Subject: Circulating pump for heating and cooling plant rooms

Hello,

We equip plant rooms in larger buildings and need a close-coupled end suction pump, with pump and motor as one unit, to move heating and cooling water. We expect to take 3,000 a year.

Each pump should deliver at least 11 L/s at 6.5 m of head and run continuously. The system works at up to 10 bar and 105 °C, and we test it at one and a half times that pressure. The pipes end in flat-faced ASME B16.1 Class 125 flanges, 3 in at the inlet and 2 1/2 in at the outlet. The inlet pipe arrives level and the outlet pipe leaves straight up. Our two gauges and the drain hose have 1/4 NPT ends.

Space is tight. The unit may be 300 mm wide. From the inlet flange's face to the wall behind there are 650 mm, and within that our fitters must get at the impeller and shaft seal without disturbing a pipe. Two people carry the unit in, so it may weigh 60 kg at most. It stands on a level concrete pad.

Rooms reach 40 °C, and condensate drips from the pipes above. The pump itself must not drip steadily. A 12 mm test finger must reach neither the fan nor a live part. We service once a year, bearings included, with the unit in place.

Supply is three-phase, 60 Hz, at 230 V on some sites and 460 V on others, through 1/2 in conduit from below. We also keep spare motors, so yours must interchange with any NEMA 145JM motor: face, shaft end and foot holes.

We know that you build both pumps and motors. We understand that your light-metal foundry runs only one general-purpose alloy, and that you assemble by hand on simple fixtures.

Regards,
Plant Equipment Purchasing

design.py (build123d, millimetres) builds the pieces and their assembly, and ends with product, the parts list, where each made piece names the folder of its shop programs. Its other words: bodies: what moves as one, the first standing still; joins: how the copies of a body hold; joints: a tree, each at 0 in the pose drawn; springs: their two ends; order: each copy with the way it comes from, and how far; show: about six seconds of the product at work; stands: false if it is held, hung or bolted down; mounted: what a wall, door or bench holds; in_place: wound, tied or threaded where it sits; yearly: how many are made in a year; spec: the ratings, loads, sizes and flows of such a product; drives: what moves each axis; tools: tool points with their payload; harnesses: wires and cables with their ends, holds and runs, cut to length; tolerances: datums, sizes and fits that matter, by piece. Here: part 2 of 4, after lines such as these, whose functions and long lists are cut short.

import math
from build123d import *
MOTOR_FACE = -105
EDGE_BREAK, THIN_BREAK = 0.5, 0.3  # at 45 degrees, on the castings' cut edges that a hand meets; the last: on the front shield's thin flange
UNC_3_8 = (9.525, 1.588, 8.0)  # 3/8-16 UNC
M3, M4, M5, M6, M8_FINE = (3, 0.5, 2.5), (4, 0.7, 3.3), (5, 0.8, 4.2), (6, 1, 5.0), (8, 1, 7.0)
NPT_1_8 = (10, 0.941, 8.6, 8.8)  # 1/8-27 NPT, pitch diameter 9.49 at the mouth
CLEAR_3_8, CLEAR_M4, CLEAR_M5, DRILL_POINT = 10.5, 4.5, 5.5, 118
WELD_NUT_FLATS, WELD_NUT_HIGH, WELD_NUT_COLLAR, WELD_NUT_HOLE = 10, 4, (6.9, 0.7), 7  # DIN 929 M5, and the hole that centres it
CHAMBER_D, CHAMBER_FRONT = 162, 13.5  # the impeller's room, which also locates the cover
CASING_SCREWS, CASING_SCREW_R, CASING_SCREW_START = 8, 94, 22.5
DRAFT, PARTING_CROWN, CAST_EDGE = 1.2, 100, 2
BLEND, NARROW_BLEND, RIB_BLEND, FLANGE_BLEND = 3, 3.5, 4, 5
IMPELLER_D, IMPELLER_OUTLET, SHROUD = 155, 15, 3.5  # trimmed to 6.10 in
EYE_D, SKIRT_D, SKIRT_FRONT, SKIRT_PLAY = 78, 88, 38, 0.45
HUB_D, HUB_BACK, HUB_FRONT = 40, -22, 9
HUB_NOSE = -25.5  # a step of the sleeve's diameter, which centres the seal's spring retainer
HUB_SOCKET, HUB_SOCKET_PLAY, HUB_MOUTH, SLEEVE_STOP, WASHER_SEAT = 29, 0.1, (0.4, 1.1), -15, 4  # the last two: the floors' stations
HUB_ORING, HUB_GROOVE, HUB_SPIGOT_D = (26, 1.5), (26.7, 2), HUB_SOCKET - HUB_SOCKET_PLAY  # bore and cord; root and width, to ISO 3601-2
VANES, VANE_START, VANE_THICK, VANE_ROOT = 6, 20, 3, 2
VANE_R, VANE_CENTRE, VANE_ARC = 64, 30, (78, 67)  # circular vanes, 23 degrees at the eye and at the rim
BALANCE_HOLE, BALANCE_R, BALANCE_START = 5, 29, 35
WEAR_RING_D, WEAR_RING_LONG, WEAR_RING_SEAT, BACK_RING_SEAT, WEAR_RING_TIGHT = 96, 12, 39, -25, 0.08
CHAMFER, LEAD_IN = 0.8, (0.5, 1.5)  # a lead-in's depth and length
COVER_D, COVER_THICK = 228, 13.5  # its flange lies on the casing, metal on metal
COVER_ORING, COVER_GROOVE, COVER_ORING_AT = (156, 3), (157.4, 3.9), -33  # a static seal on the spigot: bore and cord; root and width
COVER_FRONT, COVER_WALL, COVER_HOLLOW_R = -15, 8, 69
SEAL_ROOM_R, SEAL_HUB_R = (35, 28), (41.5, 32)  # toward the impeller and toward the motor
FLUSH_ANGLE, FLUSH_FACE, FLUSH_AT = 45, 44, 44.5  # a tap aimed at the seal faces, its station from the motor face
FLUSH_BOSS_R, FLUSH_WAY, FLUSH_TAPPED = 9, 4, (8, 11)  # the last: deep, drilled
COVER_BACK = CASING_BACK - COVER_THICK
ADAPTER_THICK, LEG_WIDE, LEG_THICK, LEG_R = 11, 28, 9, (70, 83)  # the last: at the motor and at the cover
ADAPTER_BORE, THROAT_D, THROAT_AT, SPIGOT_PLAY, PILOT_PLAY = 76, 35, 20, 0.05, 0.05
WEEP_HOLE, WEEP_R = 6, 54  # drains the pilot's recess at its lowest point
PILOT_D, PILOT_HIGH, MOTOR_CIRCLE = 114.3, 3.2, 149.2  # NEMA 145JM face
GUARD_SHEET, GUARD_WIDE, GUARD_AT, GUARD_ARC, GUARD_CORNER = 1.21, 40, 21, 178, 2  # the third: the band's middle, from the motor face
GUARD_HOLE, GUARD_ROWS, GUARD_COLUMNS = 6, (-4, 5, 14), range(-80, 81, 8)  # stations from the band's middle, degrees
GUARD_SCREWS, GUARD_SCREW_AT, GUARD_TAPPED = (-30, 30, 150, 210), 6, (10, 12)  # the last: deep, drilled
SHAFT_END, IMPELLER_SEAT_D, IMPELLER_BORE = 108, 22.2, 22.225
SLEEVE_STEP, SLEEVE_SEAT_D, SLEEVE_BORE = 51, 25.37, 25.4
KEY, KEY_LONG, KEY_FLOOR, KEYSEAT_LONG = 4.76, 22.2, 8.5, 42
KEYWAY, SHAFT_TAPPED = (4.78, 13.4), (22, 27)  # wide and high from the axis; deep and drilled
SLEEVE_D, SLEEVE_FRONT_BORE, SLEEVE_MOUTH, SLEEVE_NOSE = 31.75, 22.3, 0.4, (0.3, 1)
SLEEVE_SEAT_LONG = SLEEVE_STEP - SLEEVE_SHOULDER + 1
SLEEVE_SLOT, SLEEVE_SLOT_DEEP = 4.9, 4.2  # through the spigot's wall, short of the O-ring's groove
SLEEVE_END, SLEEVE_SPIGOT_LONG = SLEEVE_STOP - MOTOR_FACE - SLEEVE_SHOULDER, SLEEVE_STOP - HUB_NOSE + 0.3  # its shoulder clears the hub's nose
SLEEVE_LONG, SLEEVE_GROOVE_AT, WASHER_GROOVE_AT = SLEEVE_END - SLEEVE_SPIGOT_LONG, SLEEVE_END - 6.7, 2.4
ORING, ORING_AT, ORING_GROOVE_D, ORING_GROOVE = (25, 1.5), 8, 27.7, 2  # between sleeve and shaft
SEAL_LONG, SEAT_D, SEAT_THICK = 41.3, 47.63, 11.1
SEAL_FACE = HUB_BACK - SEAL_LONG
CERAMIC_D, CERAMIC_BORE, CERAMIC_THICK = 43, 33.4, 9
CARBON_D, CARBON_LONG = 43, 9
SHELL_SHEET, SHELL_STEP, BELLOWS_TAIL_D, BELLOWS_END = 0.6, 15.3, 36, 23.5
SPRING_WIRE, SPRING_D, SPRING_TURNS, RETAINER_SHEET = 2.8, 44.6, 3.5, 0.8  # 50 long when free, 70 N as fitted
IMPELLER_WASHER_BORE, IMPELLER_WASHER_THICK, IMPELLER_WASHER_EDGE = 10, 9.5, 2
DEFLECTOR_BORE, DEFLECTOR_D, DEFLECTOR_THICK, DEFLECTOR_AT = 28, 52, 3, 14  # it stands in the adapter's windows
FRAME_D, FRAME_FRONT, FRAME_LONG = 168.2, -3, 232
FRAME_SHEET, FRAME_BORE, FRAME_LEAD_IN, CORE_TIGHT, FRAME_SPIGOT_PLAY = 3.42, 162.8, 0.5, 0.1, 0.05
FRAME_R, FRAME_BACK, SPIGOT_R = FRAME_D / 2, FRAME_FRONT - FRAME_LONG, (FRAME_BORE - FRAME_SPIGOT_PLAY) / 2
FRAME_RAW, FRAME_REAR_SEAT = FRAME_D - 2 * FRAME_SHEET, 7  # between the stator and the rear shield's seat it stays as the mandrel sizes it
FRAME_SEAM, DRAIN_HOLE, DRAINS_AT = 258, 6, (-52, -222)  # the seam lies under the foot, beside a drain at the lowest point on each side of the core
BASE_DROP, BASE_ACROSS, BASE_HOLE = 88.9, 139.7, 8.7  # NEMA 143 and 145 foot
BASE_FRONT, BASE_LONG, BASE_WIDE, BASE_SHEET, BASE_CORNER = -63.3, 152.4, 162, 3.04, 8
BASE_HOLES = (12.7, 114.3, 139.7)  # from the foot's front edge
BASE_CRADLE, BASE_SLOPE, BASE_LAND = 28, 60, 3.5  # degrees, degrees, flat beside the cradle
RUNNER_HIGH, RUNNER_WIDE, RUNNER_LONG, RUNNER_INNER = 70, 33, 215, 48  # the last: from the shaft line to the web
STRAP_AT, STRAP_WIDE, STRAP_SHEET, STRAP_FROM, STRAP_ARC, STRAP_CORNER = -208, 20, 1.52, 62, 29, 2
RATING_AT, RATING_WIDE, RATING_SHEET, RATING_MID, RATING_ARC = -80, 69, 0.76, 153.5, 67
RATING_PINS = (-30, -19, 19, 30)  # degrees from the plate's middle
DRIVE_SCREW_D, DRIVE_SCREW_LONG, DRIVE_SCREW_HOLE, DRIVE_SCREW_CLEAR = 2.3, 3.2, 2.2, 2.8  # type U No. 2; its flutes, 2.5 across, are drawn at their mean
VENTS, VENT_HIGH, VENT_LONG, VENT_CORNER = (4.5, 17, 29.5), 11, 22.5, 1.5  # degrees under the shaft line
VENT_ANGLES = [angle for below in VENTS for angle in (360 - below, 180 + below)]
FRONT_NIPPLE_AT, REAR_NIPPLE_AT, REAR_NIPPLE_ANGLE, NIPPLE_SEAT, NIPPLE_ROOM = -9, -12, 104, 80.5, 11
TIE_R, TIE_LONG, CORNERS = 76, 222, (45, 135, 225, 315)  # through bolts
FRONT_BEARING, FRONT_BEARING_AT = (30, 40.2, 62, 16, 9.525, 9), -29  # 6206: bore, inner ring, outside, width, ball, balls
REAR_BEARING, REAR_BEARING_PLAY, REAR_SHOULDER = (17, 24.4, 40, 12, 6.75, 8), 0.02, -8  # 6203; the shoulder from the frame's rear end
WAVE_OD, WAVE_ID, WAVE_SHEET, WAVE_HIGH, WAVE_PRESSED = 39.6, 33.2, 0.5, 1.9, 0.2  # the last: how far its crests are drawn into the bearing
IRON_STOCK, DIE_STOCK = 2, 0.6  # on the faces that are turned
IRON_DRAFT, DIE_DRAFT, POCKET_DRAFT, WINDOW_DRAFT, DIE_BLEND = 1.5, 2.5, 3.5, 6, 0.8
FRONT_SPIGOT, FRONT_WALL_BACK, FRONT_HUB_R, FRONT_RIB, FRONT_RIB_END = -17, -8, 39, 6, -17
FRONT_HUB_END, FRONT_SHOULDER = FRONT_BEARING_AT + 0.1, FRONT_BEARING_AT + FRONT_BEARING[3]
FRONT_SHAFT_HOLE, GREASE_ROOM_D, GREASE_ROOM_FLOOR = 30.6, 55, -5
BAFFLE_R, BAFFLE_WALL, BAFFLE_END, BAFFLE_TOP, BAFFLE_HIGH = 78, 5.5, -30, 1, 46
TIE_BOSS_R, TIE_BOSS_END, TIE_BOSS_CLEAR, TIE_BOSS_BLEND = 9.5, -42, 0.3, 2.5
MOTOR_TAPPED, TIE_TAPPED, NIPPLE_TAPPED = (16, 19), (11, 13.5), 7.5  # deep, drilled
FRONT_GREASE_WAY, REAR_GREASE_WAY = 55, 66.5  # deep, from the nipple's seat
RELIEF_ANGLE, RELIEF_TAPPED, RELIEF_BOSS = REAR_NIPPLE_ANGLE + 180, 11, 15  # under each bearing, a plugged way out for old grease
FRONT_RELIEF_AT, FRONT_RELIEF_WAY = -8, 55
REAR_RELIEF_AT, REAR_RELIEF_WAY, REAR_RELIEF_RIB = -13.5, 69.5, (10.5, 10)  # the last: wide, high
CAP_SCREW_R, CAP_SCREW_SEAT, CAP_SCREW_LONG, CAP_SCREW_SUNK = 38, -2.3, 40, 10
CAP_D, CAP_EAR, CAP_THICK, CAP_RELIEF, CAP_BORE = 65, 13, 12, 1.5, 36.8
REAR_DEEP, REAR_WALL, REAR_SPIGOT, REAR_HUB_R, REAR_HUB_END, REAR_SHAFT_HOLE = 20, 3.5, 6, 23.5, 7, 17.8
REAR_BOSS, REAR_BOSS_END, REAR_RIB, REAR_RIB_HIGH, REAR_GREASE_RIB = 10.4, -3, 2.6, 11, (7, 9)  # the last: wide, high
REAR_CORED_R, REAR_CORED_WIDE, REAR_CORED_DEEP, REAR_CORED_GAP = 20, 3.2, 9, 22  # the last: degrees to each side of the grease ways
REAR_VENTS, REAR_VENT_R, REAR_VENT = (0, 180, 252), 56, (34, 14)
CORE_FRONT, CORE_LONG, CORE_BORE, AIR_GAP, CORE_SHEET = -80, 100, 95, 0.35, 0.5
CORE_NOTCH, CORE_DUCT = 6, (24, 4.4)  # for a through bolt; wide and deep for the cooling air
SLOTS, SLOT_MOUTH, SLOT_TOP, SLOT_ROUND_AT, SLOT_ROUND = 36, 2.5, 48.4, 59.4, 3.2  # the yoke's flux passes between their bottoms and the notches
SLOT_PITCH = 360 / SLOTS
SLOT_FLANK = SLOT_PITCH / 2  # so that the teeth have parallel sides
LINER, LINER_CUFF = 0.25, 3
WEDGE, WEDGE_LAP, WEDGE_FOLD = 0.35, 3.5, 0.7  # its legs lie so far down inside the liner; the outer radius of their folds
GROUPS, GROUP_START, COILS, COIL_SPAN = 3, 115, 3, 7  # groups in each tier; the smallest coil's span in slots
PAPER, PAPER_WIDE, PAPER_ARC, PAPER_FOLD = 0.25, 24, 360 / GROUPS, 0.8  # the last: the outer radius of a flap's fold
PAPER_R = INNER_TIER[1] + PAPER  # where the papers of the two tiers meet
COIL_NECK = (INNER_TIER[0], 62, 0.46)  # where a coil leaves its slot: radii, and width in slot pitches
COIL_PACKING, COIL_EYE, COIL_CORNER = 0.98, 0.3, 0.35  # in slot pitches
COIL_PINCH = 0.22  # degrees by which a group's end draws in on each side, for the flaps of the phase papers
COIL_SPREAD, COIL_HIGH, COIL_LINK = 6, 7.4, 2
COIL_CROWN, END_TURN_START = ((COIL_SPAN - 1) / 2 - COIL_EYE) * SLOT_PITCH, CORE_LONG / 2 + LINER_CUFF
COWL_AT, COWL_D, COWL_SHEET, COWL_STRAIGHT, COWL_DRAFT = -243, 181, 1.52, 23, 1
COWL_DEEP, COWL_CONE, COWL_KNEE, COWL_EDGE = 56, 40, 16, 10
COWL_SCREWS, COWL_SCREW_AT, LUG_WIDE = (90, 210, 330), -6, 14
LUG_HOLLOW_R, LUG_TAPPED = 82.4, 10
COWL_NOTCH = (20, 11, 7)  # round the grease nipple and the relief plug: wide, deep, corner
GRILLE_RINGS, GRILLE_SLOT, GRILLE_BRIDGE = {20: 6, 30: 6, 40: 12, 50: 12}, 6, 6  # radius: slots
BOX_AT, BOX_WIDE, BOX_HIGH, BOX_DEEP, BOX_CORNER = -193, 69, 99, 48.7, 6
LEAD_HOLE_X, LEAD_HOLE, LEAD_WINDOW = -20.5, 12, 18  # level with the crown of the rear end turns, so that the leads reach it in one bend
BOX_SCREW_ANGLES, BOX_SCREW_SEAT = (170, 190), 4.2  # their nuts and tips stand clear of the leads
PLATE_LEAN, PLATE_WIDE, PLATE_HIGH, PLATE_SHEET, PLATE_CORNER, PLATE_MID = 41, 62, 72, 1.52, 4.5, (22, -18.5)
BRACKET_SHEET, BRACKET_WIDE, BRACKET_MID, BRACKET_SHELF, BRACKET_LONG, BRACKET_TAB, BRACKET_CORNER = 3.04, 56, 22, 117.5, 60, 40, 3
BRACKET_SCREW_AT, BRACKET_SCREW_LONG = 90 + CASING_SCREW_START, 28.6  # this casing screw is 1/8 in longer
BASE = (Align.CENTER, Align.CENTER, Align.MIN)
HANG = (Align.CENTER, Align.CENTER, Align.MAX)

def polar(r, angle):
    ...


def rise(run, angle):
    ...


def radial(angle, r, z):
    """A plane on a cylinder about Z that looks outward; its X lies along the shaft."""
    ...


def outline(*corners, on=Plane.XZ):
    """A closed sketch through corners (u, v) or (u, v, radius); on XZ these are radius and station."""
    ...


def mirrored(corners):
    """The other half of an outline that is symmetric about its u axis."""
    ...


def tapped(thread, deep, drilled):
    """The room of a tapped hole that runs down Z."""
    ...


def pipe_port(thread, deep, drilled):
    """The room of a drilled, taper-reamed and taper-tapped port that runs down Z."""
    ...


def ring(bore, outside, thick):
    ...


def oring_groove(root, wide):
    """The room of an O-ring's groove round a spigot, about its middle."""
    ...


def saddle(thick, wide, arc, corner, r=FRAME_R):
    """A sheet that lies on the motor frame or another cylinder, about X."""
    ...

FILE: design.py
# ================================================================ Cover, impeller and seal


def cover_profiles():
    """The turned faces, as radius and station from the motor face: the spigot, the wear ring's seat with the seal chamber, and the pilot's recess"""
    front, joint = COVER_FRONT - MOTOR_FACE, COVER_BACK + COVER_THICK - MOTOR_FACE
    seat, recess = SEAL_FACE - MOTOR_FACE, BACK_RING_SEAT - MOTOR_FACE
    spigot, bore, pilot = (CHAMBER_D - SPIGOT_PLAY) / 2, WEAR_RING_D / 2, (PILOT_D + PILOT_PLAY) / 2
    return (
        [(spigot - 1, front), (spigot, front - 2), (spigot, joint), (COVER_D / 2, joint)],
        [(bore + CHAMFER, front), (bore, front - CHAMFER), (bore, recess), (SEAL_ROOM_R[0], recess), (SEAL_ROOM_R[1], seat), (SEAT_D / 2 + 0.7, seat),
         (SEAT_D / 2, seat - 1.5), (SEAT_D / 2, seat - SEAT_THICK), (THROAT_D / 2, seat - SEAT_THICK), (THROAT_D / 2, THROAT_AT)],
        [(pilot + 0.5, 0), (pilot, 0.5), (pilot, PILOT_HIGH + 0.8), (ADAPTER_BORE / 2, PILOT_HIGH + 0.8)],
    )


FLUSH_PORT = radial(FLUSH_ANGLE, FLUSH_FACE, FLUSH_AT)
GUARD_SEATS = [radial(angle, FRAME_R, GUARD_SCREW_AT) for angle in GUARD_SCREWS]


def cover_form(front_faces, motor_faces):
    """Casing cover, seal chamber and motor adapter in one, between these turned or cast faces."""
    back, floor, step = (station - MOTOR_FACE for station in (COVER_BACK, COVER_FRONT - COVER_WALL, BACK_RING_SEAT - COVER_WALL))
    collar = WEAR_RING_D / 2 + COVER_WALL
    with BuildPart() as cover:
        # four legs, with drain and spanner windows between them
        revolve(outline((LEG_R[0] - LEG_THICK, ADAPTER_THICK), (LEG_R[0], ADAPTER_THICK), (LEG_R[1], back), (LEG_R[1] - LEG_THICK, back)), Axis.Z)
        with BuildSketch():
            Rectangle(COVER_D, LEG_WIDE)
            Rectangle(LEG_WIDE, COVER_D)
        extrude(amount=back, mode=Mode.INTERSECT)
        fillet(cover.edges().filter_by(lambda edge: edge.bounding_box().size.Z > 1), BLEND)
        revolve(outline(*motor_faces, (ADAPTER_BORE / 2, ADAPTER_THICK)), Axis.Z)
        # the hollow back of the cover
        revolve(outline((COVER_HOLLOW_R, back), *front_faces, (SEAL_HUB_R[1], THROAT_AT, BLEND), (SEAL_HUB_R[0], step, BLEND), (collar - 1, step, BLEND),
                        (collar, floor, BLEND), (COVER_HOLLOW_R - 1, floor, FLANGE_BLEND)), Axis.Z)
        leg_ends = cover.edges().filter_by(lambda edge: edge.length < 2 * LEG_WIDE and round(edge.center().Z, 1) in (ADAPTER_THICK, round(back, 1)))
        fillet(leg_ends.filter_by(GeomType.LINE, reverse=True), BLEND)
        with BuildSketch(FLUSH_PORT):  # boss of the tap for a flush line
            Circle(FLUSH_BOSS_R)
        extrude(amount=SEAL_HUB_R[1] - FLUSH_FACE, taper=-2 * DRAFT)
        fillet(cover.edges(Select.NEW), BLEND)
    return cover.part


def make_cover():
    """Its origin is on the motor face."""
    (spigot, chamber, pilot), back = cover_profiles(), COVER_BACK - MOTOR_FACE
    with BuildPart() as cover:
        add(cover_form([(COVER_D / 2, back), *spigot[::-1], *chamber], [*pilot[::-1], (FRAME_R, 0), (FRAME_R, ADAPTER_THICK)]))
        chamfer(cover.edges().filter_by(GeomType.CIRCLE).filter_by(lambda edge: round(2 * edge.radius, 2) in (COVER_D, FRAME_D)), EDGE_BREAK)
        with Locations((0, 0, COVER_ORING_AT - MOTOR_FACE)):
            add(oring_groove(*COVER_GROOVE), mode=Mode.SUBTRACT)
        with Locations((0, 0, back)):
            with PolarLocations(CASING_SCREW_R, CASING_SCREWS, CASING_SCREW_START):
                Cylinder(CLEAR_3_8 / 2, COVER_THICK, align=BASE, mode=Mode.SUBTRACT)
        with PolarLocations(MOTOR_CIRCLE / 2, len(CORNERS), CORNERS[0]):
            Cylinder(CLEAR_3_8 / 2, ADAPTER_THICK, align=BASE, mode=Mode.SUBTRACT)
        with Locations(*GUARD_SEATS):
            add(tapped(M4, *GUARD_TAPPED), mode=Mode.SUBTRACT)
        with Locations((0, -WEEP_R)):
            Cylinder(WEEP_HOLE / 2, ADAPTER_THICK, align=BASE, mode=Mode.SUBTRACT)
        with Locations(FLUSH_PORT):
            add(pipe_port(NPT_1_8, *FLUSH_TAPPED), mode=Mode.SUBTRACT)
        with Locations(FLUSH_PORT.offset(-FLUSH_TAPPED[1])):
            CounterSinkHole(FLUSH_WAY / 2, NPT_1_8[2] / 2, FLUSH_TAPPED[0], DRILL_POINT)
    return cover.part


def make_guard():
    """Half of the band that closes the adapter's windows; its origin is on the shaft line, at the band's middle."""
    screws = [radial(angle, FRAME_R, GUARD_SCREW_AT - GUARD_AT) for angle in GUARD_SCREWS[:2]]
    holes = [radial(angle, FRAME_R, row) for angle in GUARD_COLUMNS for row in GUARD_ROWS]
    with BuildPart() as guard:
        add(saddle(GUARD_SHEET, GUARD_WIDE, GUARD_ARC, GUARD_CORNER))
        for places, d in ((screws, CLEAR_M4), (holes, GUARD_HOLE)):
            with Locations(*places):
                Cylinder(d / 2, 4 * GUARD_SHEET, mode=Mode.SUBTRACT)
    return guard.part


def impeller_passages(stock=0):
    """The room between the shrouds, drawn out beyond the rim, less the backward-curved vanes and the stock on the hub's front."""
    beyond, half = IMPELLER_D / 2 + 5, IMPELLER_OUTLET / 2
    with BuildPart() as room:
        revolve(outline((0, HUB_FRONT + stock), (18.5, HUB_FRONT + stock), (20, -half, 11), (beyond, -half), (beyond, half - 0.5), (EYE_D / 2, half + 4, 10),
                        (EYE_D / 2, SKIRT_FRONT), (0, SKIRT_FRONT)), Axis.Z)
        with BuildSketch():
            with BuildLine(mode=Mode.PRIVATE) as camber:
                CenterArc((VANE_CENTRE, 0), VANE_R, *VANE_ARC)
            with PolarLocations(0, VANES, VANE_START):
                SlotArc(camber.edge(), VANE_THICK)
        extrude(amount=SKIRT_FRONT, both=True, mode=Mode.SUBTRACT)
        fillet(room.edges(Select.NEW).filter_by(Axis.Z, reverse=True), VANE_ROOT)
    return room.part


def impeller_profiles():
    """Radius and station of the cast pocket round the hub, of back ring and back shroud, and of skirt and front shroud."""
    rim, side, skirt = IMPELLER_D / 2, IMPELLER_OUTLET / 2 + SHROUD, SKIRT_D / 2
    return (
        [(HUB_D / 2, HUB_BACK), (HUB_D / 2 + 0.5, -side, 3), (skirt - 4.5, -side, 3), (skirt - 4, HUB_BACK)],
        [(skirt - CHAMFER, HUB_BACK), (skirt, HUB_BACK + CHAMFER), (skirt, -side, 1), (rim, -side)],
        [(skirt - CHAMFER, SKIRT_FRONT), (skirt, SKIRT_FRONT - CHAMFER), (skirt, side + 3.5, 8), (rim, side)],
    )


# The hub's nose, and its sockets for the sleeve and for the washer, as radius and station
IMPELLER_NOSE = [(SLEEVE_D / 2 - SLEEVE_NOSE[0], HUB_NOSE), (SLEEVE_D / 2, HUB_NOSE + SLEEVE_NOSE[1]), (SLEEVE_D / 2, HUB_BACK)]
HUB_SOCKETS = [[(HUB_SOCKET / 2 + HUB_MOUTH[0], face), (HUB_SOCKET / 2, face + inward * HUB_MOUTH[1]), (HUB_SOCKET / 2, floor), (IMPELLER_BORE / 2, floor)]
               for face, floor, inward in ((HUB_NOSE, SLEEVE_STOP, 1), (HUB_FRONT, WASHER_SEAT, -1))]


def make_impeller():
    pocket, back, front = impeller_profiles()
    with BuildPart() as impeller:
        revolve(outline((0, HUB_NOSE), *IMPELLER_NOSE, *pocket, *back, *front[::-1], (0, SKIRT_FRONT)), Axis.Z)
        add(impeller_passages(), mode=Mode.SUBTRACT)
        revolve(outline((0, HUB_NOSE), *HUB_SOCKETS[0], *HUB_SOCKETS[1][::-1], (0, HUB_FRONT)), Axis.Z, mode=Mode.SUBTRACT)
        with BuildSketch(Plane.XY.offset(HUB_NOSE)):
            Rectangle(*KEYWAY, align=(Align.CENTER, Align.MIN))
        extrude(amount=HUB_FRONT - HUB_NOSE, mode=Mode.SUBTRACT)
        with PolarLocations(BALANCE_R, VANES, BALANCE_START):
            Hole(BALANCE_HOLE / 2)
    return impeller.part


def make_impeller_washer():
    with BuildPart() as washer:
        add(ring(IMPELLER_WASHER_BORE, HUB_SPIGOT_D, IMPELLER_WASHER_THICK))
        for end, edge in ((0, SLEEVE_MOUTH), (-1, IMPELLER_WASHER_EDGE)):
            chamfer(washer.edges().group_by(Axis.Z)[end].sort_by(SortBy.RADIUS)[-1], edge)
        with Locations((0, 0, WASHER_GROOVE_AT)):
            add(oring_groove(*HUB_GROOVE), mode=Mode.SUBTRACT)
    return washer.part


# The sleeve's spigot, its shoulder and the lead-in for the bellows, as radius and station
SLEEVE_TIP = [(HUB_SPIGOT_D / 2 - SLEEVE_MOUTH, SLEEVE_END), (HUB_SPIGOT_D / 2, SLEEVE_END - SLEEVE_MOUTH), (HUB_SPIGOT_D / 2, SLEEVE_LONG),
              (SLEEVE_D / 2 - SLEEVE_NOSE[0], SLEEVE_LONG), (SLEEVE_D / 2, SLEEVE_LONG - SLEEVE_NOSE[1])]


def make_sleeve():
    seat, bore, outside = SLEEVE_BORE / 2, SLEEVE_FRONT_BORE / 2, SLEEVE_D / 2
    with BuildPart() as sleeve:
        revolve(outline((seat + SLEEVE_MOUTH, 0), (outside, 0), *SLEEVE_TIP[::-1], (bore, SLEEVE_END),
                        (bore, SLEEVE_SEAT_LONG), (seat, SLEEVE_SEAT_LONG), (seat, SLEEVE_MOUTH)), Axis.Z)
        with Locations((0, 0, ORING_AT)):  # O-ring groove
            Cylinder(ORING_GROOVE_D / 2, ORING_GROOVE, mode=Mode.SUBTRACT)
        with Locations((0, 0, SLEEVE_GROOVE_AT)):
            add(oring_groove(*HUB_GROOVE), mode=Mode.SUBTRACT)
        with BuildSketch(Plane.XY.offset(SLEEVE_END)):  # slot for the key's end
            Rectangle(SLEEVE_SLOT, outside, align=(Align.CENTER, Align.MIN))
        extrude(amount=-SLEEVE_SLOT_DEEP, mode=Mode.SUBTRACT)
    return sleeve.part


def make_oring(bore, cord):
    with BuildPart() as oring:
        Torus((bore + cord) / 2, cord / 2)
    return oring.part


def make_key():
    with BuildPart() as key:
        Box(KEY, KEY, KEY_LONG, align=(Align.CENTER, Align.MIN, Align.MAX))
    return key.part


def make_deflector():
    return ring(DEFLECTOR_BORE, DEFLECTOR_D, DEFLECTOR_THICK)  # stretched onto the shaft


# The seal's pieces share one origin, on the lapped faces.
def make_seal_seat():
    with BuildPart() as seat:
        Cylinder(CERAMIC_D / 2, CERAMIC_THICK, align=HANG)
        Hole(CERAMIC_BORE / 2)
    return seat.part


def make_seal_cup():
    outside = SEAT_D / 2 + 0.5  # squeezed in the cover
    with BuildPart() as cup:
        revolve(outline((18, -SEAT_THICK), (outside, -SEAT_THICK, 1), (outside, -1.5), (CERAMIC_D / 2, -1.5), (CERAMIC_D / 2, -CERAMIC_THICK), (18, -CERAMIC_THICK)), Axis.Z)
    return cup.part


def make_seal_carbon():
    with BuildPart() as carbon:
        revolve(outline((17.2, 0), (20, 0), (20, 2), (CARBON_D / 2, 2.5), (CARBON_D / 2, CARBON_LONG), (16.5, CARBON_LONG), (16.5, 2), (17.2, 2)), Axis.Z)
        with Locations((0, 0, CARBON_LONG)):
            with PolarLocations(CARBON_D / 2, 4):  # drive notches
                Box(4, 5, 5, align=HANG, mode=Mode.SUBTRACT)
    return carbon.part


def make_seal_bellows():
    grip, heel = SLEEVE_D / 2 - 0.45, SHELL_STEP - SHELL_SHEET
    with BuildPart() as bellows:
        revolve(outline((17, CARBON_LONG), (CARBON_D / 2, CARBON_LONG), (CARBON_D / 2, heel, 1), (BELLOWS_TAIL_D / 2, heel), (BELLOWS_TAIL_D / 2, BELLOWS_END),
                        (grip, BELLOWS_END), (grip, heel - 1.7, 1), (19.7, heel - 1.7, 0.9), (19.7, CARBON_LONG + 2, 0.9), (17, CARBON_LONG + 2)), Axis.Z)
    return bellows.part


def make_seal_shell():
    cup, neck = CARBON_D / 2, BELLOWS_TAIL_D / 2 + SHELL_SHEET
    with BuildPart() as shell:
        revolve(outline((cup, 3.5), (cup + SHELL_SHEET, 3.5), (cup + SHELL_SHEET, SHELL_STEP, 0.6), (neck + SHELL_SHEET, SHELL_STEP), (neck + SHELL_SHEET, 20),
                        (neck, 20), (neck, SHELL_STEP - SHELL_SHEET), (cup, SHELL_STEP - SHELL_SHEET)), Axis.Z)
        with Locations((0, 0, CARBON_LONG)):
            with PolarLocations(cup - 0.8, 4):  # dents that drive the carbon ring
                Box(2.2, 4.9, 4.9, align=HANG)
    return shell.part


def make_seal_band():
    with BuildPart() as band:
        with Locations((0, 0, SHELL_STEP + 1)):
            add(ring(BELLOWS_TAIL_D, BELLOWS_TAIL_D + 2 * SHELL_SHEET, BELLOWS_END - SHELL_STEP - 1))
    return band.part


def make_seal_spring():
    fitted = SEAL_LONG - RETAINER_SHEET - SHELL_STEP
    with BuildPart() as spring:
        with BuildLine():
            coil = Helix(fitted / SPRING_TURNS, fitted, (SPRING_D - SPRING_WIRE) / 2, center=(0, 0, SHELL_STEP))
        with BuildSketch(Plane(origin=coil @ 0, z_dir=coil % 0)):
            Circle(SPRING_WIRE / 2)
        sweep(is_frenet=True)
        with Locations((0, 0, SHELL_STEP)):  # ground ends
            Box(2 * SPRING_D, 2 * SPRING_D, fitted, align=BASE, mode=Mode.INTERSECT)
    return spring.part


def make_seal_retainer():
    lip, floor = SPRING_D / 2 + 0.1, SEAL_LONG - RETAINER_SHEET
    with BuildPart() as retainer:
        revolve(outline((16.2, floor), (lip, floor), (lip, floor - 4), (lip + RETAINER_SHEET, floor - 4), (lip + RETAINER_SHEET, SEAL_LONG, 1), (16.2, SEAL_LONG)), Axis.Z)
    return retainer.part


BRACKET_HOLE_AT = polar(CASING_SCREW_R, BRACKET_SCREW_AT - PLATE_LEAN)


def make_plate_bracket():
    """Its origin is on the shaft line, on the back of the cover's flange; one casing screw holds it."""
    t, top, foot = BRACKET_SHEET, BRACKET_SHELF + BRACKET_SHEET, BRACKET_SHELF - BRACKET_TAB
    with BuildPart() as bracket:
        extrude(outline((foot, 0), (BRACKET_SHELF, 0, t), (BRACKET_SHELF, BRACKET_LONG), (top, BRACKET_LONG), (top, -t, 2 * t), (foot, -t), on=Plane.YZ.offset(BRACKET_MID)),
                amount=BRACKET_WIDE / 2, both=True)
        fillet(bracket.edges().sort_by(SortBy.LENGTH)[:4], BRACKET_CORNER)
        with Locations(BRACKET_HOLE_AT):
            Hole(CLEAR_3_8 / 2)
    return bracket.part


def make_pump_plate():
    with BuildPart() as plate:
        with BuildSketch():
            RectangleRounded(PLATE_WIDE, PLATE_HIGH, PLATE_CORNER)
        extrude(amount=PLATE_SHEET)
    return plate.part


# ================================================================ Motor housing


CORE_STOP = FRAME_FRONT - CORE_FRONT + CORE_LONG  # depth of the shoulder that the stator is pressed against
# Holes through the frame, each on a plane that looks outward
LEAD_SEAT = radial(180, FRAME_R, BOX_AT + LEAD_HOLE_X - FRAME_FRONT)
BOX_SEATS = [radial(angle, FRAME_R, BOX_AT - FRAME_FRONT) for angle in BOX_SCREW_ANGLES]
RATING_SEATS = [radial(RATING_MID + angle, FRAME_R, RATING_AT - FRAME_FRONT) for angle in RATING_PINS]
DRAIN_SEATS = [radial(270, FRAME_R, station - FRAME_FRONT) for station in DRAINS_AT]


def frame_notches(place):
    """The vent slots and the notches round the grease nipple and the relief plug, open to the front end; place gives the seat of each from its angle."""
    with BuildSketch(*[place(angle) for angle in VENT_ANGLES]) as vents:
        RectangleRounded(2 * VENT_LONG, VENT_HIGH, VENT_CORNER)
    with BuildSketch(place(90), place(RELIEF_ANGLE)) as notches:
        SlotCenterToCenter(2 * (FRAME_FRONT - FRONT_NIPPLE_AT), NIPPLE_ROOM)
    return [*vents.sketch.faces(), *notches.sketch.faces()]

def make_frame():
    """Rolled, welded, sized on a mandrel and then bored; its origin is on its front end."""
    with BuildPart() as frame:
        Cylinder(FRAME_R, FRAME_LONG, align=HANG, rotation=(0, 0, FRAME_SEAM))
        CounterBoreHole(FRAME_RAW / 2, FRAME_BORE / 2, CORE_STOP)
        with Locations((0, 0, -FRAME_LONG)):
            Cylinder(FRAME_BORE / 2, FRAME_REAR_SEAT, align=BASE, mode=Mode.SUBTRACT)
        rear, *_, front = frame.edges().filter_by(GeomType.CIRCLE).group_by(SortBy.RADIUS)[1].sort_by(Axis.Z)
        chamfer([rear, front], FRAME_LEAD_IN)
        extrude(frame_notches(lambda angle: radial(angle, FRAME_R, 0)), amount=2 * FRAME_SHEET, both=True, mode=Mode.SUBTRACT)
        for seats, d in (([LEAD_SEAT], LEAD_HOLE), (BOX_SEATS, WELD_NUT_HOLE), (RATING_SEATS, DRIVE_SCREW_HOLE), (DRAIN_SEATS, DRAIN_HOLE)):
            with Locations(*seats):
                Hole(d / 2, 2 * FRAME_SHEET)
    return frame.part


def foot_line():
    """The middle of the foot's sheet from the bottom to the far edge: half the cradle, land, knee, leg, heel and flange."""
    t, bend = BASE_SHEET, 1.5 * BASE_SHEET
    with BuildLine(mode=Mode.PRIVATE):
        cradle = CenterArc((0, 0), FRAME_R + t / 2, -90, BASE_CRADLE)
        land = PolarLine(cradle @ 1, BASE_LAND, BASE_CRADLE)
        knee = JernArc(land @ 1, land % 1, bend, -BASE_CRADLE - BASE_SLOPE)
        fall = (knee @ 1).Y + BASE_DROP - t / 2 - bend + polar(bend, BASE_SLOPE)[0]
        leg = PolarLine(knee @ 1, fall / polar(1, BASE_SLOPE)[1], -BASE_SLOPE)
        heel = JernArc(leg @ 1, leg % 1, bend, BASE_SLOPE)
        flange = Line(heel @ 1, (BASE_WIDE / 2, (heel @ 1).Y))
    return [cradle, land, knee, leg, heel, flange]


def make_motor_foot():
    """A cradle with two flanges, bent from one sheet; its origin is on the shaft line at its front edge."""
    with BuildPart() as foot:
        with BuildSketch():
            make_face(Wire(foot_line()).offset_2d(BASE_SHEET / 2).edges())
            Rectangle(BASE_WIDE / 2, 2 * BASE_DROP, align=(Align.MIN, Align.MAX), mode=Mode.INTERSECT)
            mirror(about=Plane.YZ)
        extrude(amount=BASE_LONG, dir=(0, 0, -1))
        fillet(foot.edges().filter_by(Axis.Y).filter_by(lambda edge: abs(edge.center().X) > BASE_ACROSS / 2), BASE_CORNER)
        with Locations(*[Plane.XZ.offset(BASE_DROP).shift_origin((side * BASE_ACROSS / 2, -BASE_DROP, -z)) for side in (-1, 1) for z in BASE_HOLES]):
            Hole(BASE_HOLE / 2, 2 * BASE_SHEET)
    return foot.part


# Under the foot's holes, looking up; first the far side, then the near one
RUNNER_SEATS = [Plane(origin=(side * BASE_ACROSS / 2, -BASE_DROP, BASE_FRONT - z), x_dir=(0, 0, 1), z_dir=(0, 1, 0)) for side in (1, -1) for z in BASE_HOLES[::2]]


def make_runner():
    """A channel with the same holes in both flanges, so that it serves on either side; its origin is on its web, halfway up its front end."""
    t, half = BASE_SHEET, RUNNER_HIGH / 2
    flange = [(0, -half, 2 * t), (RUNNER_WIDE, -half), (RUNNER_WIDE, t - half), (t, t - half, t)]
    with BuildPart() as runner:
        extrude(outline(*flange, *mirrored(flange), on=Plane.XY), amount=RUNNER_LONG, dir=(0, 0, -1))
        fillet(runner.edges().filter_by(Axis.Y).filter_by(lambda edge: edge.center().X > RUNNER_WIDE - 1), BASE_CORNER)
        with Locations(*[(BASE_ACROSS / 2 - RUNNER_INNER, 0, BASE_FRONT - z) for z in BASE_HOLES[::2]]):
            Cylinder(BASE_HOLE / 2, 2 * RUNNER_HIGH, rotation=(90, 0, 0), mode=Mode.SUBTRACT)
    return runner.part


def make_frame_strap():
    """Rolled to the frame and spot-welded to its top, just ahead of the cowl."""
    return saddle(STRAP_SHEET, STRAP_WIDE, STRAP_ARC, STRAP_CORNER)


def rating_outline():
    """The rating plate seen square on, as height and station; its upper and lower edges are arched."""
    half, high = RATING_WIDE / 2, polar(FRAME_R, RATING_ARC / 2)[1]
    return outline((high - 3, -half, 7), (high + 1, 0, 150), (high - 3, half, 7), (7 - high, half, 7), (-high - 4, 0, 80), (7 - high, -half, 7), on=Plane.YZ)


def make_rating_plate():
    with BuildPart() as plate:
        Cylinder(FRAME_R + RATING_SHEET, 2 * RATING_WIDE, rotation=(0, 0, 180))
        Hole(FRAME_R)
        extrude(rating_outline(), amount=FRAME_D, dir=(1, 0, 0), mode=Mode.INTERSECT)
        with Locations(*[radial(angle, FRAME_R, 0) for angle in RATING_PINS]):
            Hole(DRIVE_SCREW_CLEAR / 2, 2)
    return plate.part


def nipple_seat(high, blend=0):
    """The room round a grease nipple; where it is cast, its corner is blended."""
    with BuildPart() as seat:
        revolve(outline((0, 0), (NIPPLE_ROOM / 2, 0, blend) if blend else (NIPPLE_ROOM / 2, 0), (NIPPLE_ROOM / 2, high), (0, high)), Axis.Z)
    return seat.part


def grease_way(deep, blend=0):
    """Seat, thread and drilling under a grease nipple."""
    with BuildPart() as way:
        add(nipple_seat(FRAME_R - NIPPLE_SEAT + 1, blend))
        add(tapped(M6, NIPPLE_TAPPED, deep))
    return way.part


# The front shield's turned faces, as radius and station from the motor face
FRONT_PILOT = [(PILOT_D / 2 - 0.5, PILOT_HIGH), (PILOT_D / 2, PILOT_HIGH - 0.5), (PILOT_D / 2, 0), (FRAME_R - THIN_BREAK, 0), (FRAME_R, -THIN_BREAK)]  # NEMA 145JM
FRONT_RIM = [(SPIGOT_R - TIE_BOSS_CLEAR, TIE_BOSS_END), (SPIGOT_R - TIE_BOSS_CLEAR, FRONT_SPIGOT), (SPIGOT_R, FRONT_SPIGOT + 1),
             (SPIGOT_R, FRAME_FRONT), (FRAME_R - THIN_BREAK, FRAME_FRONT), (FRAME_R, FRAME_FRONT + THIN_BREAK)]
FRONT_BORE = [(FRONT_BEARING[2] / 2 + 0.5, FRONT_HUB_END), (FRONT_BEARING[2] / 2, FRONT_HUB_END + 1), (FRONT_BEARING[2] / 2, FRONT_SHOULDER),
              (GREASE_ROOM_D / 2, FRONT_SHOULDER), (GREASE_ROOM_D / 2, GREASE_ROOM_FLOOR), (FRONT_SHAFT_HOLE / 2, GREASE_ROOM_FLOOR), (FRONT_SHAFT_HOLE / 2, PILOT_HIGH)]
FRONT_NIPPLE, FRONT_RELIEF = radial(90, NIPPLE_SEAT, FRONT_NIPPLE_AT), radial(RELIEF_ANGLE, SPIGOT_R, FRONT_RELIEF_AT)


def front_shield_casting():
    """A ribbed dish with a hub, parted behind its flange"""
    stock, floor, inner = IRON_STOCK, FRONT_WALL_BACK, BAFFLE_R - BAFFLE_WALL
    parting, face, hub_end, skirt = FRAME_FRONT - stock, PILOT_HIGH + stock, FRONT_HUB_END - stock, SPIGOT_R + stock
    seat, hole = FRONT_BEARING[2] / 2 - stock, FRONT_SHAFT_HOLE / 2 - stock
    with BuildPart() as bosses:
        with BuildSketch(Plane.XY.offset(TIE_BOSS_END)):
            with PolarLocations(TIE_R, len(CORNERS), CORNERS[0]):
                Circle(TIE_BOSS_R)
        extrude(amount=parting - TIE_BOSS_END, taper=-IRON_DRAFT)
        revolve(outline((0, TIE_BOSS_END), (skirt - 0.7, TIE_BOSS_END), (skirt + 0.1, parting), (0, parting)), Axis.Z, mode=Mode.INTERSECT)
    with BuildPart() as baffles:  # behind the vent slots the rim stands back
        with BuildSketch(Plane.XY.offset(parting)):
            with Locations((0, BAFFLE_TOP)):
                Rectangle(2 * FRAME_D, BAFFLE_HIGH, align=(Align.CENTER, Align.MAX))
        extrude(amount=BAFFLE_END, taper=-IRON_DRAFT)
        recess = outline((COWL_D / 2, parting), (BAFFLE_R + 0.6, parting, CAST_EDGE), (BAFFLE_R, BAFFLE_END + parting), (COWL_D / 2, BAFFLE_END + parting), on=Plane.YZ)
        revolve(recess, Axis.Z, mode=Mode.INTERSECT)
    with BuildPart() as shield:
        revolve(outline((hole, face), (PILOT_D / 2 + stock, face), (PILOT_D / 2 + stock + 0.2, stock, 2), (FRAME_R + stock, stock), (FRAME_R + stock + 0.2, parting),
                        (skirt + 0.3, parting, stock), (skirt, FRONT_SPIGOT), (BAFFLE_R, FRONT_SPIGOT - 5, 3), (BAFFLE_R - 0.3, BAFFLE_END, 1.5), (inner, BAFFLE_END, 1.5),
                        (inner - 0.7, floor, 4), (FRONT_HUB_R + 0.8, floor, 4), (FRONT_HUB_R, hub_end), (seat, hub_end), (seat - 0.5, FRONT_SHOULDER - stock, 2),
                        (GREASE_ROOM_D / 2 - stock, FRONT_SHOULDER - stock), (GREASE_ROOM_D / 2 - stock - 0.3, GREASE_ROOM_FLOOR - stock, 2),
                        (hole, GREASE_ROOM_FLOOR - stock), (hole - 0.4, parting)), Axis.Z)
        add(baffles.part, mode=Mode.SUBTRACT)
        # ears for the cap screws, bolt bosses with their ribs, and the ribs that hold the grease way and its relief
        with BuildSketch(Plane.XY.offset(hub_end)):
            with PolarLocations(CAP_SCREW_R + 1, 2):
                Circle(CAP_SCREW_SUNK / 2 + 2)
        extrude(amount=floor + 1 - hub_end, taper=-IRON_DRAFT)
        fillet(shield.edges(Select.NEW).filter_by(lambda edge: edge.center().Z > hub_end + 1), 2)
        add(bosses.part)
        fillet(shield.edges(Select.NEW).filter_by(lambda edge: math.hypot(edge.center().X, edge.center().Y) < inner), TIE_BOSS_BLEND)
        middle, long = (FRONT_HUB_R + inner) / 2, inner - FRONT_HUB_R + 4
        with BuildSketch(Plane.XY.offset(FRONT_RIB_END)):
            with PolarLocations(middle, len(CORNERS), CORNERS[0]):
                Rectangle(long, FRONT_RIB)
            with Locations((0, middle)):
                Rectangle(2 * FRONT_RIB, long)
            with PolarLocations(middle, 1, RELIEF_ANGLE):
                Rectangle(long, RELIEF_BOSS)
        extrude(amount=floor + 1 - FRONT_RIB_END, taper=-3)
        fillet(shield.edges(Select.NEW), 2)
    return shield.part


def make_front_shield():
    """Carries the locked bearing; its origin is on the NEMA 145JM face."""
    ears = CAP_SCREW_R + CAP_EAR
    with BuildPart() as shield:
        add(front_shield_casting())
        revolve(outline(*FRONT_PILOT, *FRONT_RIM[::-1], (ears, TIE_BOSS_END), (ears, FRONT_HUB_END), *FRONT_BORE), Axis.Z, mode=Mode.INTERSECT)
        with PolarLocations(MOTOR_CIRCLE / 2, len(CORNERS), CORNERS[0]):
            add(tapped(UNC_3_8, *MOTOR_TAPPED), mode=Mode.SUBTRACT)
        with Locations(Plane.YX.offset(-TIE_BOSS_END)):
            with PolarLocations(TIE_R, len(CORNERS), CORNERS[0]):
                add(tapped(M5, *TIE_TAPPED), mode=Mode.SUBTRACT)
        with Locations((0, 0, PILOT_HIGH)):
            with PolarLocations(CAP_SCREW_R, 2):
                CounterBoreHole(CLEAR_M5 / 2, CAP_SCREW_SUNK / 2, PILOT_HIGH - CAP_SCREW_SEAT)
        with Locations(FRONT_NIPPLE):
            add(grease_way(FRONT_GREASE_WAY), mode=Mode.SUBTRACT)
        with Locations(FRONT_RELIEF):
            add(tapped(M8_FINE, RELIEF_TAPPED, FRONT_RELIEF_WAY), mode=Mode.SUBTRACT)
    return shield.part


def cowl_seat(angle, inset=0, shift=0):
    """Where a screw bears on the cowl's drafted skirt, or so far within it, with the cowl's rim at the station shift."""
    skirt = radial(angle, COWL_D / 2 + rise(COWL_SCREW_AT, COWL_DRAFT), COWL_SCREW_AT + shift)
    return Plane(skirt.location * Rot(0, -COWL_DRAFT, 0)).offset(-inset)


# The rear shield's turned faces, as radius and station from the frame's rear end
REAR_SEAT_R, REAR_GREASE_R = (REAR_BEARING[2] + REAR_BEARING_PLAY) / 2, WAVE_ID / 2 - 0.3
REAR_RIM = [(SPIGOT_R - 0.5, REAR_SPIGOT), (SPIGOT_R, REAR_SPIGOT - 0.8), (SPIGOT_R, 0), (COWL_D / 2, 0)]
REAR_BORE = [(REAR_SEAT_R + 0.5, REAR_HUB_END), (REAR_SEAT_R, REAR_HUB_END - 1), (REAR_SEAT_R, REAR_SHOULDER),
             (REAR_SHAFT_HOLE / 2, REAR_SHOULDER), (REAR_SHAFT_HOLE / 2, -REAR_DEEP)]
REAR_NIPPLE, REAR_RELIEF = radial(REAR_NIPPLE_ANGLE, NIPPLE_SEAT, REAR_NIPPLE_AT), radial(RELIEF_ANGLE, FRAME_R, REAR_RELIEF_AT)
LUG_SEATS = [cowl_seat(angle, COWL_SHEET, COWL_AT - FRAME_BACK) for angle in COWL_SCREWS]


def rear_shield_casting():
    """A ribbed dish with air windows and three lugs for the cowl, parted on its shoulder"""
    stock, floor, inner = DIE_STOCK, REAR_WALL - REAR_DEEP, SPIGOT_R - 2.4
    seat, hole, lug = REAR_SEAT_R - stock, REAR_SHAFT_HOLE / 2 - stock, COWL_D / 2 - COWL_SHEET + rise(FRAME_BACK - COWL_AT + stock, COWL_DRAFT)
    with BuildPart() as lugs:
        with BuildSketch(Plane.XY.offset(stock)):
            with PolarLocations(lug - 2, len(COWL_SCREWS), COWL_SCREWS[0]):
                Rectangle(12, LUG_WIDE)
        extrude(amount=2 - REAR_DEEP, taper=1.5)
        revolve(outline((0, stock), (lug, stock), (lug - rise(REAR_DEEP, COWL_DRAFT), stock - REAR_DEEP), (0, stock - REAR_DEEP)), Axis.Z, mode=Mode.INTERSECT)
    with BuildPart() as shield:
        revolve(outline((hole - 0.3, -REAR_DEEP), (FRAME_R - 0.5, -REAR_DEEP, 2.5), (FRAME_R, stock), (SPIGOT_R + stock, stock, stock), (SPIGOT_R + stock - 0.2, REAR_SPIGOT),
                        (inner, REAR_SPIGOT), (inner - 0.8, floor, 2), (REAR_HUB_R + 0.6, floor, 1.5), (REAR_HUB_R, REAR_HUB_END), (seat + 0.2, REAR_HUB_END),
                        (seat - 0.4, REAR_SHOULDER + stock, stock), (REAR_GREASE_R, REAR_SHOULDER + stock), (REAR_GREASE_R - 0.5, floor, 1), (hole, floor)), Axis.Z)
        add(lugs.part)
        fillet(shield.edges(Select.NEW).filter_by(lambda edge: edge.length > LUG_WIDE + 1), DIE_BLEND)
        with BuildSketch(Plane.XY.offset(floor)):  # the lugs are hollow from within
            with PolarLocations(LUG_HOLLOW_R - 5, len(COWL_SCREWS), COWL_SCREWS[0]):
                RectangleRounded(10, LUG_WIDE / 2, 2)
        extrude(amount=REAR_SPIGOT - floor, taper=-1.5, mode=Mode.SUBTRACT)
        with BuildSketch(Plane.XY.offset(REAR_BOSS_END)):  # bolt bosses
            with PolarLocations(TIE_R, len(CORNERS), CORNERS[0]):
                Circle(REAR_BOSS / 2)
        extrude(amount=floor - REAR_BOSS_END - 0.5, taper=-DIE_DRAFT)
        fillet(shield.edges(Select.NEW), DIE_BLEND)
        with BuildSketch(Plane.XY.offset(floor + REAR_RIB_HIGH)):  # their ribs
            with PolarLocations((REAR_HUB_R + TIE_R) / 2 - 1, len(CORNERS), CORNERS[0]):
                Rectangle(TIE_R - REAR_HUB_R, REAR_RIB)
        extrude(amount=-REAR_RIB_HIGH - 0.5, taper=-DIE_DRAFT)
        fillet(shield.edges(Select.NEW), DIE_BLEND)
        for angle, (wide, high), boss in ((REAR_NIPPLE_ANGLE, REAR_GREASE_RIB, NIPPLE_ROOM + 1.5), (RELIEF_ANGLE, REAR_RELIEF_RIB, RELIEF_BOSS)):
            with BuildSketch(Plane.XY.offset(floor + high).rotated((0, 0, angle))) as grease_rib:  # the ribs that hold the grease way and its relief
                with Locations(((REAR_HUB_R + inner) / 2 - 1, 0)):
                    Rectangle(inner - REAR_HUB_R, wide)
                with Locations((inner - NIPPLE_TAPPED / 2, 0)):
                    RectangleRounded(NIPPLE_ROOM, boss, 1)
                fillet(grease_rib.vertices().group_by(Axis.X)[1].sort_by(lambda v: abs(v.Y))[:2], 1)
            extrude(amount=-high - 0.5, taper=-DIE_DRAFT)
            fillet(shield.edges(Select.NEW), DIE_BLEND)
        with BuildSketch(Plane.XY.offset(-REAR_DEEP)):  # the hub is cored out behind the bearing's shoulder
            with BuildLine(mode=Mode.PRIVATE) as groove:
                CenterArc((0, 0), REAR_CORED_R, REAR_NIPPLE_ANGLE + REAR_CORED_GAP, 180 - 2 * REAR_CORED_GAP)
            with PolarLocations(0, 2):
                SlotArc(groove.edge(), REAR_CORED_WIDE)
        extrude(amount=REAR_CORED_DEEP, taper=POCKET_DRAFT, mode=Mode.SUBTRACT)
        fillet(shield.edges(Select.LAST).group_by(Axis.Z)[-1], DIE_BLEND)
        with BuildSketch(Plane.XY.offset(-REAR_DEEP)):
            for angle in REAR_VENTS:
                with PolarLocations(REAR_VENT_R, 1, angle):
                    SlotOverall(*REAR_VENT, rotation=90)
        extrude(amount=REAR_WALL, taper=-WINDOW_DRAFT, mode=Mode.SUBTRACT)
    return shield.part


def make_rear_shield():
    """Carries the floating bearing and the cowl; its origin is on the frame's rear end."""
    with BuildPart() as shield:
        add(rear_shield_casting())
        revolve(outline((REAR_RIM[0][0], REAR_HUB_END), *REAR_RIM, (COWL_D / 2, -REAR_DEEP), *REAR_BORE[::-1]), Axis.Z, mode=Mode.INTERSECT)
        with PolarLocations(TIE_R, len(CORNERS), CORNERS[0]):
            Hole(CLEAR_M5 / 2)
        with Locations(*LUG_SEATS):
            Hole(M4[0] / 2, LUG_TAPPED)
        with Locations(REAR_NIPPLE):
            add(grease_way(REAR_GREASE_WAY, DIE_BLEND), mode=Mode.SUBTRACT)
        with Locations(REAR_RELIEF):
            add(tapped(M8_FINE, RELIEF_TAPPED, REAR_RELIEF_WAY), mode=Mode.SUBTRACT)
    return shield.part


def cowl_form(inset, beyond=0):
    """What the cowl's outside encloses, or a face that lies inset within it, drawn so far beyond its rim."""
    knee = COWL_D / 2 - rise(COWL_STRAIGHT, COWL_DRAFT)
    with BuildPart() as form:
        revolve(outline((0, beyond), (COWL_D / 2 + rise(beyond, COWL_DRAFT) - inset, beyond),
                        (knee - inset, rise(inset, COWL_CONE / 2) - COWL_STRAIGHT, COWL_KNEE - inset),
                        (knee - rise(COWL_DEEP - COWL_STRAIGHT, COWL_CONE) - rise(inset, 45 - COWL_CONE / 2), inset - COWL_DEEP, COWL_EDGE - inset),
                        (0, inset - COWL_DEEP)), Axis.Z)
    return form.part


def grille():
    """The cowl's air inlet, too narrow for a finger"""
    with BuildSketch() as slots:
        for r, count in GRILLE_RINGS.items():
            bridge = math.degrees((GRILLE_SLOT + GRILLE_BRIDGE) / r)
            with BuildLine(mode=Mode.PRIVATE) as slot:
                CenterArc((0, 0), r, bridge / 2, 360 / count - bridge)
            with PolarLocations(0, count):
                SlotArc(slot.edge(), GRILLE_SLOT)
    return slots.sketch


def cowl_notch(angle):
    """Seen from above, the notch round the grease nipple or the relief plug."""
    wide, deep, corner = COWL_NOTCH
    with BuildSketch(Plane.ZX) as notch:
        with Locations((0, polar(COWL_D / 2, angle)[0])):
            RectangleRounded(2 * deep, wide, corner)
    return notch.sketch


def make_cowl():
    with BuildPart() as cowl:
        add(cowl_form(0))
        add(cowl_form(COWL_SHEET), mode=Mode.SUBTRACT)
        extrude(grille(), amount=-2 * COWL_DEEP, dir=(0, 0, 1), mode=Mode.SUBTRACT)
        extrude(cowl_notch(REAR_NIPPLE_ANGLE), amount=COWL_D, dir=(0, 1, 0), mode=Mode.SUBTRACT)
        extrude(cowl_notch(RELIEF_ANGLE), amount=COWL_D, dir=(0, -1, 0), mode=Mode.SUBTRACT)
        with Locations(*[cowl_seat(angle) for angle in COWL_SCREWS]):
            Hole(CLEAR_M4 / 2, 2 * COWL_SHEET)
    return cowl.part


# ================================================================ Stator and rotor


def slot_shape(start, inset=0):
    """One stator slot along X from the radius start outward, or what lies inset within it."""
    with BuildSketch() as slot:
        with BuildLine():
            bottom = CenterArc((SLOT_ROUND_AT, 0), SLOT_ROUND - inset, -90 - SLOT_FLANK, 180 + 2 * SLOT_FLANK)
            half = (bottom @ 1).Y - rise((bottom @ 1).X - start, SLOT_FLANK)
            Polyline(bottom @ 1, (start, half), (start, -half), bottom @ 0)
        make_face()
    return slot.sketch


def make_stator_core(stock=0):
    with BuildPart() as core:
        with BuildSketch():
            Circle((FRAME_BORE + CORE_TIGHT) / 2 + stock)
            Circle(CORE_BORE / 2, mode=Mode.SUBTRACT)
            with PolarLocations(0, SLOTS):
                add(slot_shape(SLOT_TOP), mode=Mode.SUBTRACT)
            with PolarLocations(CORE_BORE / 2, SLOTS):
                Rectangle(3, SLOT_MOUTH, mode=Mode.SUBTRACT)
            with PolarLocations(FRAME_BORE / 2, len(CORNERS), CORNERS[0]):  # the through bolts and the cooling air pass here
                SlotCenterToCenter(FRAME_BORE - 2 * TIE_R, CORE_NOTCH, mode=Mode.SUBTRACT)
                RectangleRounded(2 * CORE_DUCT[1], CORE_DUCT[0], 1.5, mode=Mode.SUBTRACT)
        extrude(amount=CORE_LONG / 2, both=True)
    return core.part


def make_slot_liner():
    """It reaches up under the tips of the teeth."""
    with BuildPart() as liner:
        with BuildSketch():
            add(slot_shape(SLOT_TOP))
            add(slot_shape(SLOT_TOP, LINER), mode=Mode.SUBTRACT)
        extrude(amount=CORE_LONG / 2 + LINER_CUFF, both=True)
    return liner.part


def wedge_form(inset):
    """What a slot wedge's outside encloses, or what lies inset within it, down to the slot's bottom."""
    with BuildSketch() as form:
        add(slot_shape(SLOT_TOP + inset, LINER + inset))
        fillet(form.vertices().group_by(Axis.X)[0], WEDGE_FOLD - inset)
    return form.sketch


def make_slot_wedge():
    """A U that shuts the slot's mouth and laps the liner on both flanks."""
    with BuildPart() as wedge:
        with BuildSketch():
            add(wedge_form(0))
            add(wedge_form(WEDGE), mode=Mode.SUBTRACT)
            add(slot_shape(SLOT_TOP + WEDGE_LAP), mode=Mode.SUBTRACT)
        extrude(amount=CORE_LONG / 2 + LINER_CUFF, both=True)
    return wedge.part


def coil_section(tier, coil, spread, turned):
    """An outline across one coil's front end, as it spreads from its slot (0) into its tier (1) and then turns over by so many degrees."""
    eased = spread**2 * (3 - 2 * spread)
    inner, outer, wide = (in_slot + (in_tier - in_slot) * eased for in_slot, in_tier in zip(COIL_NECK, (*tier, COIL_PACKING)))

    def bent(point):
        across, up = polar(COIL_EYE + coil + 0.5 + point.Y * wide, turned)
        angle = COIL_CROWN - eased * COIL_PINCH + across * SLOT_PITCH
        return *polar(inner + (point.X + 0.5) * (outer - inner), angle), END_TURN_START + spread * COIL_SPREAD + up * COIL_HIGH

    with BuildSketch() as bundle:
        RectangleRounded(1, 1, COIL_CORNER)
    points = [[bent(side @ (k / 4)) for k in range(4)] for side in bundle.wire().order_edges()]
    return Wire([Edge.make_spline([*side, following[0]], parameters=list(range(5))) for side, following in zip(points, points[1:] + points[:1])])


def make_winding_group(tier):
    """Three concentric coils in series, which are one half of a phase, drawn as the room that they fill."""
    with BuildPart() as group:
        for coil in range(COILS):
            add(Solid.make_loft([coil_section(tier, coil, k / 3, 0) for k in range(4)]))
            add(Solid.make_loft([coil_section(tier, coil, 1, turned) for turned in range(0, 91, 15)]))
            revolve(Face(coil_section(tier, coil, 1, 90)), -Axis.Z, COIL_CROWN - COIL_PINCH)
        mirror(about=Plane.XZ)
        mirror(about=Plane.XY)
        with BuildSketch():
            for side in (-1, 1):
                with PolarLocations(0, COILS, side * COIL_SPAN * SLOT_PITCH / 2, side * COILS * SLOT_PITCH):
                    add(slot_shape(SLOT_TOP + WEDGE_LAP, LINER))
                    add(wedge_form(WEDGE))
        extrude(amount=END_TURN_START, both=True)
        with Locations((sum(tier) / 2, 0, COIL_HIGH / 2 - end_turn_top(0))):  # the wires that pass from coil to coil
            Cylinder(COIL_LINK / 2, (COILS - 1) * COIL_HIGH, align=BASE)
    return group.part


def end_turn_top(angle):
    """How far from the core's middle a group's end reaches, so many degrees from its own middle."""
    reach, across = COIL_EYE + COILS, max(angle - COIL_CROWN, 0) / SLOT_PITCH
    return END_TURN_START + COIL_SPREAD + COIL_HIGH * math.sqrt(reach**2 - across**2)


def paper_form(edge, inset):
    """A group's share of its tier, from where the tiers meet to the radius edge, or what lies inset within its back and flanks."""
    back, apex = PAPER_R + math.copysign(inset, edge - PAPER_R), inset / polar(1, PAPER_ARC / 2)[1]
    with BuildSketch() as form:
        Circle(max(back, edge))
        Circle(min(back, edge), mode=Mode.SUBTRACT)
        with Locations((apex, 0)):
            Polygon((0, 0), polar(FRAME_D, -PAPER_ARC / 2), polar(FRAME_D, PAPER_ARC / 2), align=None, mode=Mode.INTERSECT)
        fillet(form.vertices().filter_by(lambda v: abs(math.hypot(v.X, v.Y) - back) < 0.01 and abs(v.Y) > 1), PAPER_FOLD - inset)
    return form.sketch
